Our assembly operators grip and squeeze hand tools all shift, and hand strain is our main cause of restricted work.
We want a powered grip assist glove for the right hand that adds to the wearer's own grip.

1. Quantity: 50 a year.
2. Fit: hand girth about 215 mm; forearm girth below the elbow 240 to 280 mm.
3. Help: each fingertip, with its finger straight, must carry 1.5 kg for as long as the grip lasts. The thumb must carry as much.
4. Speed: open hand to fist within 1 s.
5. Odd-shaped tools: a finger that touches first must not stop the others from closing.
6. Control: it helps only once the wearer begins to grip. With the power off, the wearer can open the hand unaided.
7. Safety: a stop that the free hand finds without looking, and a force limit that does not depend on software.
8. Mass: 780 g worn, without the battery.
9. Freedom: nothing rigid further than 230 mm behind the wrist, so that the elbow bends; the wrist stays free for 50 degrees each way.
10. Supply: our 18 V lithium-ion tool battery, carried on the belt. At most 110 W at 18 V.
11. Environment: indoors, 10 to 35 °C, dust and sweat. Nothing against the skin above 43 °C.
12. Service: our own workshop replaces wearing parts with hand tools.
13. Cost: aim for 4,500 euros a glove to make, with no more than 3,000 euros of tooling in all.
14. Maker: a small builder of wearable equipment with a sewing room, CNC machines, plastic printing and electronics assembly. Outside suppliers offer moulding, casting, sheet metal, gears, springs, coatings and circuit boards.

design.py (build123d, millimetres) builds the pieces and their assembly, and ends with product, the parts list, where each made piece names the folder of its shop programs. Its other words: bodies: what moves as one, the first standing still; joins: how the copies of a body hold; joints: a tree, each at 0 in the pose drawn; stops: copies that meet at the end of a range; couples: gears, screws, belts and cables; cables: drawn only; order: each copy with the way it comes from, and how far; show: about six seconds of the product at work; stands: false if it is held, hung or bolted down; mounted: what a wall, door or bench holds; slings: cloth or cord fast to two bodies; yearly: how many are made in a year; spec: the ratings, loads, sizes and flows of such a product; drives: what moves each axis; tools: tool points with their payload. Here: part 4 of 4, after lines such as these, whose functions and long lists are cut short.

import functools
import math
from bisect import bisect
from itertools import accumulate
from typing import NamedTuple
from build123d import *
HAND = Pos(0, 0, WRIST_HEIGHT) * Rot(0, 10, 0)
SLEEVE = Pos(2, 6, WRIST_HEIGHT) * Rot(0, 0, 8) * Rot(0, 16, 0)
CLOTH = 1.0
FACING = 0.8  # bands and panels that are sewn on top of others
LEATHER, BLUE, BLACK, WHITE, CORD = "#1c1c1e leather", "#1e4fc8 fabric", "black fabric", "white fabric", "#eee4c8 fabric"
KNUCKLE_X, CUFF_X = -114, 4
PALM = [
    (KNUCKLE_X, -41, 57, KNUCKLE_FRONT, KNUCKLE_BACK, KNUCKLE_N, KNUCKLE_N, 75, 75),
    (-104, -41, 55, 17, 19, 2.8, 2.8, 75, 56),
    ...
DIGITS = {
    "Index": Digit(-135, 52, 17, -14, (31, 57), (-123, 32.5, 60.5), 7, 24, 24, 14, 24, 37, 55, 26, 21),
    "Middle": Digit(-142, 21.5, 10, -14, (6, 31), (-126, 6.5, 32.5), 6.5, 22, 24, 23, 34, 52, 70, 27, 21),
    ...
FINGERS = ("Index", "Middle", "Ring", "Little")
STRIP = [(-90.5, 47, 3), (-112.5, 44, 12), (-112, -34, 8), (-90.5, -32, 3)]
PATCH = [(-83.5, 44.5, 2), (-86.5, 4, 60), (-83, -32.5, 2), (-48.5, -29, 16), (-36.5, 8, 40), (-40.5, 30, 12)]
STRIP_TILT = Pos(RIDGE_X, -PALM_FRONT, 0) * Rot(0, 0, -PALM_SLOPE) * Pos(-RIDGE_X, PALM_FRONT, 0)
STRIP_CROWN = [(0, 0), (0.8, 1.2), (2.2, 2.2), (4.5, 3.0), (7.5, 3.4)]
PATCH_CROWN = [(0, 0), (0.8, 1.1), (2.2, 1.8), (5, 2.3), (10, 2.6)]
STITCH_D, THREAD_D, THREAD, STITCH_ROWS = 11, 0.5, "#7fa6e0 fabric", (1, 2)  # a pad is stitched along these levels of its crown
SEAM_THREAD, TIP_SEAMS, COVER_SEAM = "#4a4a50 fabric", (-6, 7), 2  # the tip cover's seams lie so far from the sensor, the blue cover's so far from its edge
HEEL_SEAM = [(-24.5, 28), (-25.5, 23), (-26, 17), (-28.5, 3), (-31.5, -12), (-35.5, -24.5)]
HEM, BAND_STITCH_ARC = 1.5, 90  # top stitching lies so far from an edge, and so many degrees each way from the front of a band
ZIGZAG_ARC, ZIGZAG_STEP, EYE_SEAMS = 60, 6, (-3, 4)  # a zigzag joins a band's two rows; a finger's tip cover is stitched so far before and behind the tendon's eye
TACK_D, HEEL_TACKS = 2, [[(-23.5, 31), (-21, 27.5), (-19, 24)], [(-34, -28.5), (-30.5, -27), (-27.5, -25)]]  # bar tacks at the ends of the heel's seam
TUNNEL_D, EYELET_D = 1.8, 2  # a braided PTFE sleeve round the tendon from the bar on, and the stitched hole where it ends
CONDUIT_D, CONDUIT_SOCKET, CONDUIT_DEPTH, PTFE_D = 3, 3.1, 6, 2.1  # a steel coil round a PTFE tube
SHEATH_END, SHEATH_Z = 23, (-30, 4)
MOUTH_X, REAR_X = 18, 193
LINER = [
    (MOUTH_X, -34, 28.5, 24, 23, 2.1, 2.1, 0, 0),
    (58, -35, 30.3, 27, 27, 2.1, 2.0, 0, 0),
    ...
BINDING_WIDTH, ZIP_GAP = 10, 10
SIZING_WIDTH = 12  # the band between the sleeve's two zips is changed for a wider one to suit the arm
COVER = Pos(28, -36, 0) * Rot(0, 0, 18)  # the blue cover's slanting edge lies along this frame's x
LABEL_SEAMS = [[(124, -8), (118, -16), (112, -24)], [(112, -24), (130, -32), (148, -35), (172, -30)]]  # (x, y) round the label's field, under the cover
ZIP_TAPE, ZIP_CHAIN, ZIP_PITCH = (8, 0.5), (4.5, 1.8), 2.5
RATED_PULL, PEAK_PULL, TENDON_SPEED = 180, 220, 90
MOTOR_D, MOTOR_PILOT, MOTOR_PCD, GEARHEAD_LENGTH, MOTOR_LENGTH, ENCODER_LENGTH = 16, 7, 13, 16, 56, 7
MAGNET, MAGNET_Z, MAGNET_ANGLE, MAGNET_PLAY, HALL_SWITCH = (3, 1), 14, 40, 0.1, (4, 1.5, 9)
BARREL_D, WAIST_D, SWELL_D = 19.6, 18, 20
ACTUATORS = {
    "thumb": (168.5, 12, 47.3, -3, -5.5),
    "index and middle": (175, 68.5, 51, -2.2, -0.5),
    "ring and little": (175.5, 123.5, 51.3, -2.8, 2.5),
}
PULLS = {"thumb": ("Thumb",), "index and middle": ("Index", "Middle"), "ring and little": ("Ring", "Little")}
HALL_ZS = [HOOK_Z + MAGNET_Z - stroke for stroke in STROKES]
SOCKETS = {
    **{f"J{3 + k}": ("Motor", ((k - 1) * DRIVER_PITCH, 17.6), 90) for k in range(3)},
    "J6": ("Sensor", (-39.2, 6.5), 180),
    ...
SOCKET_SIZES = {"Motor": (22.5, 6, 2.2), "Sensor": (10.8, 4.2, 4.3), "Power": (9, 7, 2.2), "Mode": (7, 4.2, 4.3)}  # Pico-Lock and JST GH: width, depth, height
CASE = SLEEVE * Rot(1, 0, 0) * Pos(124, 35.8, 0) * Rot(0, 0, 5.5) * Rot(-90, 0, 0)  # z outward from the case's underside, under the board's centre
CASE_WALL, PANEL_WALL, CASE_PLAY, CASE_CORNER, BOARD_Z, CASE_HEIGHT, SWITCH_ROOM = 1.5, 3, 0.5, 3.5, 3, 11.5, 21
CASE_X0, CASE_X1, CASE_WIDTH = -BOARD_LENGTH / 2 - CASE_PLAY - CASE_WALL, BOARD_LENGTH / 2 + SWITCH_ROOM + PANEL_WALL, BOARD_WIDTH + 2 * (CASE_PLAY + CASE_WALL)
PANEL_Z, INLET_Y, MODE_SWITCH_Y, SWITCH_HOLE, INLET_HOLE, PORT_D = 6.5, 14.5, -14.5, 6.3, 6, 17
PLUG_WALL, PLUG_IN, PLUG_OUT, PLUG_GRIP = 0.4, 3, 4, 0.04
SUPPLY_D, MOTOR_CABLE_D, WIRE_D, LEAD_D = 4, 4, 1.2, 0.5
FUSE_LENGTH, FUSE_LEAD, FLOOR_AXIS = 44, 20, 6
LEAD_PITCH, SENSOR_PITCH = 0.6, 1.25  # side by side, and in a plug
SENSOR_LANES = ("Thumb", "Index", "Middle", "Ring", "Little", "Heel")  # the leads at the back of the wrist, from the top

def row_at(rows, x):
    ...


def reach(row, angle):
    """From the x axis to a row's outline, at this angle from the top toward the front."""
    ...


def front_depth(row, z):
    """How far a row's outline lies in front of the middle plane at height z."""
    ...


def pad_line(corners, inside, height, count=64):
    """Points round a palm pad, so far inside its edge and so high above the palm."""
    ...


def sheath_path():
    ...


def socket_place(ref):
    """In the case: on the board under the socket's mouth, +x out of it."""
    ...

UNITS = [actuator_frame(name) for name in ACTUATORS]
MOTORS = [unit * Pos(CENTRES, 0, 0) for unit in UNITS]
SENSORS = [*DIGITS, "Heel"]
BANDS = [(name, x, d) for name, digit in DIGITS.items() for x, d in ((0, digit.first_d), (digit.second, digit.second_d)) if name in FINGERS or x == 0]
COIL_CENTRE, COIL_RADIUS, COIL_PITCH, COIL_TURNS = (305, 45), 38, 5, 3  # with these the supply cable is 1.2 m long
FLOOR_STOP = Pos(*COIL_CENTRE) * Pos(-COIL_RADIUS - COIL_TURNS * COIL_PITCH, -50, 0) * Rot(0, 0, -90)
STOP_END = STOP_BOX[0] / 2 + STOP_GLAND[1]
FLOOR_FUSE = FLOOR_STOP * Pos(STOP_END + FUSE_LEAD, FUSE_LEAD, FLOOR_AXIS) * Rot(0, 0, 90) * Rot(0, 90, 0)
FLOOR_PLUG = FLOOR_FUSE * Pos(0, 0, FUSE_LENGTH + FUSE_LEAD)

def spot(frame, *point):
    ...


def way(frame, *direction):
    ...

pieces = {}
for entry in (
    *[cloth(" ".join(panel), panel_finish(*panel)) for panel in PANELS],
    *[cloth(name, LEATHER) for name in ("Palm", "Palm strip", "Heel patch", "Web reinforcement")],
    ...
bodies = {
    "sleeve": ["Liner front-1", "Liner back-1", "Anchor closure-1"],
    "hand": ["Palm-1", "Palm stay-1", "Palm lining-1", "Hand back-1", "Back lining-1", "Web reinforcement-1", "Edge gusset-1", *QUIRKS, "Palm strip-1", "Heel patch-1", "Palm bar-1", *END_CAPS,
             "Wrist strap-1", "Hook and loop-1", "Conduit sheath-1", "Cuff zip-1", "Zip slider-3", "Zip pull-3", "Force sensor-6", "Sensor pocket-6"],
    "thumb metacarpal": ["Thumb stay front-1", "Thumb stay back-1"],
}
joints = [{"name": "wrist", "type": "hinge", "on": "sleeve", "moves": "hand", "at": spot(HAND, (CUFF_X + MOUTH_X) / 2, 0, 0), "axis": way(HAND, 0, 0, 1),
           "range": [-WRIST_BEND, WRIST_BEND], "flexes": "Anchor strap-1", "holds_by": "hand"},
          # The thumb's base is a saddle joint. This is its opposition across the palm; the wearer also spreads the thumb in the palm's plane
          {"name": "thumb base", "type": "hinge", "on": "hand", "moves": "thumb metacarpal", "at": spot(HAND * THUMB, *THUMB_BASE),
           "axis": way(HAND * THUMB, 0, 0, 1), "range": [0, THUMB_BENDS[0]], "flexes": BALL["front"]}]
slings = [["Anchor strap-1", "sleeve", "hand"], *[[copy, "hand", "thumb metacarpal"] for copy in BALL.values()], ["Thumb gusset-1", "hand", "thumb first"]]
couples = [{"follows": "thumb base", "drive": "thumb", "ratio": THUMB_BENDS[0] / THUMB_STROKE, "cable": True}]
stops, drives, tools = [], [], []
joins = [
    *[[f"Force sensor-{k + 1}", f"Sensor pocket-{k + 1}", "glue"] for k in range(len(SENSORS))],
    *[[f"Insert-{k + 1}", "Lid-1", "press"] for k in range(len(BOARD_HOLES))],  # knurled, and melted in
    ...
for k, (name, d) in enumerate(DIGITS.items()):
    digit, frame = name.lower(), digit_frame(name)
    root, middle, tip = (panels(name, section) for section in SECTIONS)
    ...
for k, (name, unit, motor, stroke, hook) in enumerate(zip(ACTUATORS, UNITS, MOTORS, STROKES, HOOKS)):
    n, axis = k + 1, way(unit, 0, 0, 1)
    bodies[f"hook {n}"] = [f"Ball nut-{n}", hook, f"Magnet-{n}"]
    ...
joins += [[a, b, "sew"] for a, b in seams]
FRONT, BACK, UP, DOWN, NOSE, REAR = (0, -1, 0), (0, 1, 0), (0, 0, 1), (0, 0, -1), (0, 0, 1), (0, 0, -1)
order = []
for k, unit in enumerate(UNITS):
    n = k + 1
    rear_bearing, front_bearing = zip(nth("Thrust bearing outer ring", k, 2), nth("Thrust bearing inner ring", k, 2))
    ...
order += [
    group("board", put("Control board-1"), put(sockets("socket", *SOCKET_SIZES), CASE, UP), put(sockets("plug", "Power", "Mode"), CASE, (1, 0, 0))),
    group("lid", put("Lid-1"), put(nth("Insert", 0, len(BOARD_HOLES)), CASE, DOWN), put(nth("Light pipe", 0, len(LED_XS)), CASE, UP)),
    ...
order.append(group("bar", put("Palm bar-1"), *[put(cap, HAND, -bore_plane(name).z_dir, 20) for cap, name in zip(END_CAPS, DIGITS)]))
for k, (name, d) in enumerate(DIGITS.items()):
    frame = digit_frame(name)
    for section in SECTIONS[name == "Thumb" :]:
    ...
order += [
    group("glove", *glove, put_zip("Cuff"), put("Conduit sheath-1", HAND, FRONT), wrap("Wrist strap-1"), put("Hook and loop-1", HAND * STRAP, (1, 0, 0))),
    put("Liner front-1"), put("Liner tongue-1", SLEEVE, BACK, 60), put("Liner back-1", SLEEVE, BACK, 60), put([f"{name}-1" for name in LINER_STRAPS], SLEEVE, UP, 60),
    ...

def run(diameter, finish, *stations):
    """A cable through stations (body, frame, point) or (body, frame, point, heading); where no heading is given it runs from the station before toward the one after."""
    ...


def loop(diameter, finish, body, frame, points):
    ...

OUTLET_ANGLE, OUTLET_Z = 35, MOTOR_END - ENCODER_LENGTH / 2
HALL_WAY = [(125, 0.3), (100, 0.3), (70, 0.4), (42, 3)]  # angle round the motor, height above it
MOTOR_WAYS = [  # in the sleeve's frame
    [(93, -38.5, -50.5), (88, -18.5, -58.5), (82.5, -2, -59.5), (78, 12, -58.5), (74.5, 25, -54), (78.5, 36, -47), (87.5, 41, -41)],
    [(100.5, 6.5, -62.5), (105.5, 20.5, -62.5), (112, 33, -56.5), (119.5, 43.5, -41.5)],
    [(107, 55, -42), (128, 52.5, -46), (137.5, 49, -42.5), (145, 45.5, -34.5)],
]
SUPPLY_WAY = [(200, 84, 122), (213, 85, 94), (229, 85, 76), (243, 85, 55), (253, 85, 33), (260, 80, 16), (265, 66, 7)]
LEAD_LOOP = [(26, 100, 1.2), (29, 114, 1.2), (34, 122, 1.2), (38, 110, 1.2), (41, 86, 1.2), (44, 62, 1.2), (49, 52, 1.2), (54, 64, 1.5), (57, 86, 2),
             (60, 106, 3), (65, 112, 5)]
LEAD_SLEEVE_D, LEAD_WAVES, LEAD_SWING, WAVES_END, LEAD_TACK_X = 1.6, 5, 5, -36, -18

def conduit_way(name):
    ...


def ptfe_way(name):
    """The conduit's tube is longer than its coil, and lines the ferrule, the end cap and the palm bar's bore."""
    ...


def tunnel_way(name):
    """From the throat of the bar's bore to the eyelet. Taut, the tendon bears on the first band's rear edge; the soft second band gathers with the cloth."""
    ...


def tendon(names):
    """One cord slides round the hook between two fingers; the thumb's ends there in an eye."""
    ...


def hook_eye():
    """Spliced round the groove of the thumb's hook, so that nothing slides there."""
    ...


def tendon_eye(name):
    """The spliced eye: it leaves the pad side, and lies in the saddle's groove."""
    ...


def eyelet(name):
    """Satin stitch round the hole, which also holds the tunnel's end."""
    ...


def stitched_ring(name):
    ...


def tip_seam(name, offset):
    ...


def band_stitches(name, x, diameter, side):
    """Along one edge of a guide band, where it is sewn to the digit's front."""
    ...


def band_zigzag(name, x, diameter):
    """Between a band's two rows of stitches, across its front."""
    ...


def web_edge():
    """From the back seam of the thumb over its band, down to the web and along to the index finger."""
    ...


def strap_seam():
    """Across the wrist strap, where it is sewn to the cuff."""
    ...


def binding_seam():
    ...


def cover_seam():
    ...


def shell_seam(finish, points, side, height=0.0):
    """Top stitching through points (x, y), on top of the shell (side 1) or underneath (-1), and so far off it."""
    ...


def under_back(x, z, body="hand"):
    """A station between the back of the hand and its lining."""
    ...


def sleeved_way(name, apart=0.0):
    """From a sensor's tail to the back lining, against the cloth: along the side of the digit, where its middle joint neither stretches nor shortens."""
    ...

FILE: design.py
def sensor_lead(name, pole):
    """One of a sensor's two leads. It slides in its sleeve, and the waves under the back lining give the 12 that the knuckle takes in a fist."""
    pin = 2 * SENSOR_LANES.index(name) + pole
    lane, apart = (len(SENSOR_LANES) - 0.5 - pin) * LEAD_PITCH, (0.5 - pole) * LEAD_PITCH
    stations = sleeved_way(name, apart)
    start, end = Vector(stations[-1][2][::2]), Vector(WAVES_END, 5 * (lane - apart) + apart)
    for k in range(LEAD_WAVES * (name != "Heel")):
        point = start + (end - start) * (k + 1) / (LEAD_WAVES + 1) + (end - start).normalized().rotate(Axis.Z, 90) * LEAD_SWING * (-1) ** k
        stations.append(under_back(point.X, point.Y))
    stations.append(under_back(end.X, end.Y))
    stations += [under_back(LEAD_TACK_X, lane), under_back(CUFF_X, lane - 2), ("sleeve", SLEEVE, (MOUTH_X + 2, 24.6, lane - 2))]
    for x, angle, height in LEAD_LOOP:
        radius = reach(row_at(LINER, x), -angle)
        turn = math.degrees(3 * lane / radius) - angle
        stations.append(("sleeve", SLEEVE * Rot(turn, 0, 0), (x, 0, reach(row_at(LINER, x), turn) + height)))
    plug = CASE * socket_place("J7" if pin < 6 else "J6")
    return run(LEAD_D, "black rubber", *stations, ("sleeve", plug, (PLUG_OUT, (2.5 - pin % 6) * SENSOR_PITCH, SOCKET_SIZES["Sensor"][2] / 2), (-1, 0, 0)))


def motor_cable(k):
    """Three cores of AWG 26 and eight of AWG 30, from the side of the encoder over the actuators below to the case."""
    plug = ("sleeve", CASE * socket_place(f"J{3 + k}"), (PLUG_OUT, 0, SOCKET_SIZES["Motor"][2] / 2), (-1, 0, 0))
    outlet = ("sleeve", MOTORS[k] * Rot(0, 0, OUTLET_ANGLE), (MOTOR_D / 2, 0, OUTLET_Z), (1, 0, 0))
    return run(MOTOR_CABLE_D, "black rubber", outlet, *[("sleeve", SLEEVE, point) for point in MOTOR_WAYS[k]], plug)


def hall_lead(k, pole):
    """One of the Hall switch's three leads: along the housing, over the motor, then taped beside the motor's cable to its plug"""
    apart, radius = (MOTOR_CABLE_D + LEAD_D) / 2 + (1 + pole) * LEAD_PITCH, (WAIST_D + HALL_SWITCH[1]) / 2
    start, over = HALL_ZS[k] + HALL_SWITCH[2] / 2, OUTLET_Z - apart
    frame, bend = UNITS[k] * Rot(0, 0, MAGNET_ANGLE), over - 4 * LEAD_D
    stations = [("sleeve", frame, (radius, -pole * LEAD_PITCH, z), NOSE) for z in [start] + [bend] * (bend > start + LEAD_D)]
    stations += [("sleeve", MOTORS[k] * Rot(0, 0, angle), (MOTOR_D / 2 + lift, 0, over)) for angle, lift in HALL_WAY]
    beside = -Vector(way(MOTORS[k], *NOSE))
    for (_, y, z), (_, point, heading) in zip(MOTOR_WAYS[k], motor_cable(k)["through"][1:]):
        across = Vector(heading).cross(Vector(way(SLEEVE, 0, y, z))).normalized()
        beside = across * math.copysign(1, across.dot(beside))
        stations.append(("sleeve", Location(), tuple(Vector(point) + beside * apart), heading))
    plug = CASE * socket_place(f"J{3 + k}")
    side = math.copysign(apart, beside.dot(Plane(plug).y_dir))
    return run(LEAD_D, "black rubber", *stations, ("sleeve", plug, (PLUG_OUT, side, SOCKET_SIZES["Motor"][2] / 2), (-1, 0, 0)))

def supply_coil():
    steps = range(12 * COIL_TURNS + 1)
    return [("sleeve", Pos(*COIL_CENTRE) * Rot(0, 0, 30 * k), (-COIL_RADIUS - COIL_PITCH * k / 12, 0, SUPPLY_D / 2), (0, -1, 0)) for k in steps]


def wire(finish, *points):
    return run(WIRE_D, finish, *[("sleeve", CASE, point) for point in points])


TERMINAL_X, TERMINAL_PITCH, INLET_X = CASE_X1 - 18, 4.6, CASE_X1 - PANEL_WALL - 1.5
POWER_PLUG, MODE_PLUG = ((socket_place(ref) * Pos(PLUG_OUT, 0, SOCKET_SIZES[SOCKETS[ref][0]][2] / 2)).position for ref in ("J1", "J2"))
# Electrics
# 18 V, 6.2 A peak: belt battery > plug > 8 A fuse > emergency stop (latches open, cuts all drives) > supply cable (2 x 0.5 mm2) > J1 > 7 A fuse, reverse guard, 22 V clamp and bulk capacitor > rail switch > three DRV8313 drivers (2.5 A each).
# 5 V, 0.2 A, from a step-down converter on the board: sensor amplifiers. From it 3.3 V, 0.12 A: microcontroller, FPGA, converters, Hall sensors, encoders, Hall switches.
# The FPGA makes its own core voltage and starts from its own flash. The microcontroller arms the drivers only once it is running.
# Motors 1 to 3 (1.63 A continuous): drivers 1 to 3 by J3 to J5, with sine commutation. Each driver's own comparator cuts its bridges at 2 A, which is 110 N on a finger and 220 N on the thumb, whatever the firmware does.
# Each motor cable carries the three phases, Hall sensors, encoder and thermistor; the three leads of the actuator's Hall switch are crimped into the same plug. There are no brakes: without power the wearer opens the hand.
# Each driver has shunts in two phase leads, so the pull is read at standstill too: 0.82 V at 180 N, 23 mV at 5 N. The thermistor keeps each motor under 60 C.
# A drive never pushes slack: it lets go by easing to 5 N, and follows as the wearer's fingers draw the cord out. There is no tensioner.
# Each drive finds its zero in that way, with the hand held flat, on the nose cap's collar; the Hall switch marks the closed end of its stroke.
# A divider reads the battery: the lamps warn at 16 V, and no new grip begins under 15 V. At 14 V the converter stops and a switch cuts the motors' rail (30 uA are left).
# Force sensors: two leads each, to the amplifiers by J6 and J7. Mode switch (three positions): three wires, by J2.
cables = [
    *[tendon(names) for names in PULLS.values()],
    hook_eye(),
    *[tendon_eye(name) for name in DIGITS],
    # Each tunnel is stitched along the inside of the front panels and gathers with them, so the tendon slides on neither skin nor leather
    *[run(TUNNEL_D, "white fabric", *tunnel_way(name)) for name in DIGITS],
    *[run(PTFE_D, "white plastic", *ptfe_way(name)) for name in DIGITS],
    *[run(CONDUIT_D, "stainless steel", *conduit_way(name)) for name in DIGITS],
    *[motor_cable(k) for k in range(len(UNITS))],
    *[hall_lead(k, pole) for k in range(len(UNITS)) for pole in (-1, 0, 1)],
    *[sensor_lead(name, pole) for name in SENSORS for pole in (0, 1)],
    # Each pair of leads runs in a braided sleeve that is stitched to the cloth, and a bar tack holds them all at the cuff
    *[run(LEAD_SLEEVE_D, BLACK, *sleeved_way(name)[1:]) for name in SENSORS],
    run(THREAD_D, SEAM_THREAD, *[under_back(LEAD_TACK_X, side * (len(SENSORS) + 1) * LEAD_PITCH) for side in (-1, 1)]),
    run(SUPPLY_D, "black rubber", ("sleeve", CASE, (INLET_X, INLET_Y, PANEL_Z), (1, 0, 0)), ("sleeve", CASE, (CASE_X1 + 12, INLET_Y, PANEL_Z), (1, 0, 0)),
        *[("sleeve", Location(), point) for point in SUPPLY_WAY], *supply_coil(), ("sleeve", FLOOR_STOP, (-STOP_END, 0, FLOOR_AXIS), (1, 0, 0))),
    run(SUPPLY_D, "black rubber", ("sleeve", FLOOR_STOP, (STOP_END, 0, FLOOR_AXIS), (1, 0, 0)), ("sleeve", FLOOR_FUSE, (0, 0, 0), NOSE)),
    run(SUPPLY_D, "black rubber", ("sleeve", FLOOR_FUSE, (0, 0, FUSE_LENGTH), NOSE), ("sleeve", FLOOR_PLUG, (0, 0, 0), NOSE)),
    *[wire(finish, (INLET_X, INLET_Y + 0.8 * side, PANEL_Z), (INLET_X - 7, INLET_Y - 1 + side, PANEL_Z - 0.5),
           (POWER_PLUG.X + 4, POWER_PLUG.Y + 0.5 + side, POWER_PLUG.Z), (POWER_PLUG.X, POWER_PLUG.Y + side, POWER_PLUG.Z))
      for finish, side in (("red plastic", -1), ("black plastic", 1))],
    *[run(LEAD_D, "grey plastic", ("sleeve", CASE, (TERMINAL_X + 1, MODE_SWITCH_Y + i * TERMINAL_PITCH, PANEL_Z + 0.4)),
          ("sleeve", CASE, (TERMINAL_X - 0.5, (MODE_SWITCH_Y + MODE_PLUG.Y) / 2 + i * 3, PANEL_Z + 1.8)),
          ("sleeve", CASE, (MODE_PLUG.X, MODE_PLUG.Y + i * SENSOR_PITCH, MODE_PLUG.Z))) for i in (-1, 0, 1)],
    # Top stitching
    *[stitched_ring(name) for name in SENSORS],
    *[eyelet(name) for name in DIGITS],
    *[tip_seam(name, offset) for name in DIGITS for offset in TIP_SEAMS],
    run(THREAD_D, SEAM_THREAD, *[("hand", HAND, (x, -front_depth(row_at(PALM, x), z) - THREAD_D / 2, z)) for x, z in HEEL_SEAM]),
    web_edge(),
    *[band_stitches(*band, side) for band in BANDS for side in (-1, 1)],
    *[band_zigzag(*band) for band in BANDS],
    *[tip_seam(name, DIGITS[name].sensor - DIGITS[name].saddle + offset) for name in FINGERS for offset in EYE_SEAMS],
    *[run(TACK_D, SEAM_THREAD, *[("hand", HAND, (x, -front_depth(row_at(PALM, x), z), z)) for x, z in tack]) for tack in HEEL_TACKS],
    *[run(THREAD_D, SEAM_THREAD, *[("hand", HAND, (x, y - CLOTH - THREAD_D / 4, z)) for x in (CUFF_X, SHEATH_END - HEM)]) for y, z in sheath_path()[2::2]],
    shell_seam(SEAM_THREAD, [(x, -SIZING_WIDTH - ZIP_TAPE[0] / 2 - HEM) for x in range(MOUTH_X + BINDING_WIDTH, REAR_X, 10)], 1),
    shell_seam(THREAD, [spot(COVER, x, -COVER_SEAM, 0)[:2] for x in range(8, 100, 7)], -1, FACING),
    *[shell_seam(THREAD, points, -1, FACING) for points in LABEL_SEAMS],
    run(THREAD_D, SEAM_THREAD, *[("hand", HAND, (SHEATH_END - HEM, y - CLOTH - THREAD_D / 4, z)) for y, z in sheath_path()]),
    strap_seam(),
    binding_seam(),
    cover_seam(),
    *[loop(THREAD_D, THREAD, "hand", frame, pad_line(tuple(corners), crown[level][0] - THREAD_D / 4, crown[level][1] + THREAD_D / 2))
      for frame, corners, crown in ((HAND * STRIP_TILT, STRIP, STRIP_CROWN), (HAND, PATCH, PATCH_CROWN)) for level in STITCH_ROWS],
]

product = {
    "name": "Powered grip assist glove",
    "yearly": 50,
    "pieces": pieces,
    "bodies": bodies,
    "joins": joins,
    "joints": joints,
    "stops": stops,
    "couples": couples,
    "slings": slings,
    "drives": drives,
    "tools": tools,
    "cables": cables,
    "order": order,
    "show": [
        {"move": {"index and middle": 45, "ring and little": 49, "thumb": 14}, "seconds": 1.1},
        {"move": {"index and middle": 0, "ring and little": 0, "thumb": 0}, "seconds": 0.9},
        {"move": {"thumb": 21.5, "index and middle": 37.5}, "seconds": 0.9},
        {"move": {"index and middle": 0}, "seconds": 0.7},
        {"move": {"thumb": 33}, "seconds": 0.5},
        {"move": {"thumb": 0}, "seconds": 0.7},
        {"move": {"ring and little": 56}, "seconds": 0.9},
        {"move": {"index and middle": 56}, "seconds": 0.9},
        {"move": {"index and middle": 0, "ring and little": 0}, "seconds": 1},
    ],
    "stands": False,
    "mounted": ["Liner front-1", "Liner back-1"],  # worn on the forearm
    "spec": {"grams": 780, "volts": 18, "watts": 110, "loads": [{"joint": name, "newtons": PEAK_PULL} for name in ACTUATORS]},  # the worn mass, without the belt battery
}
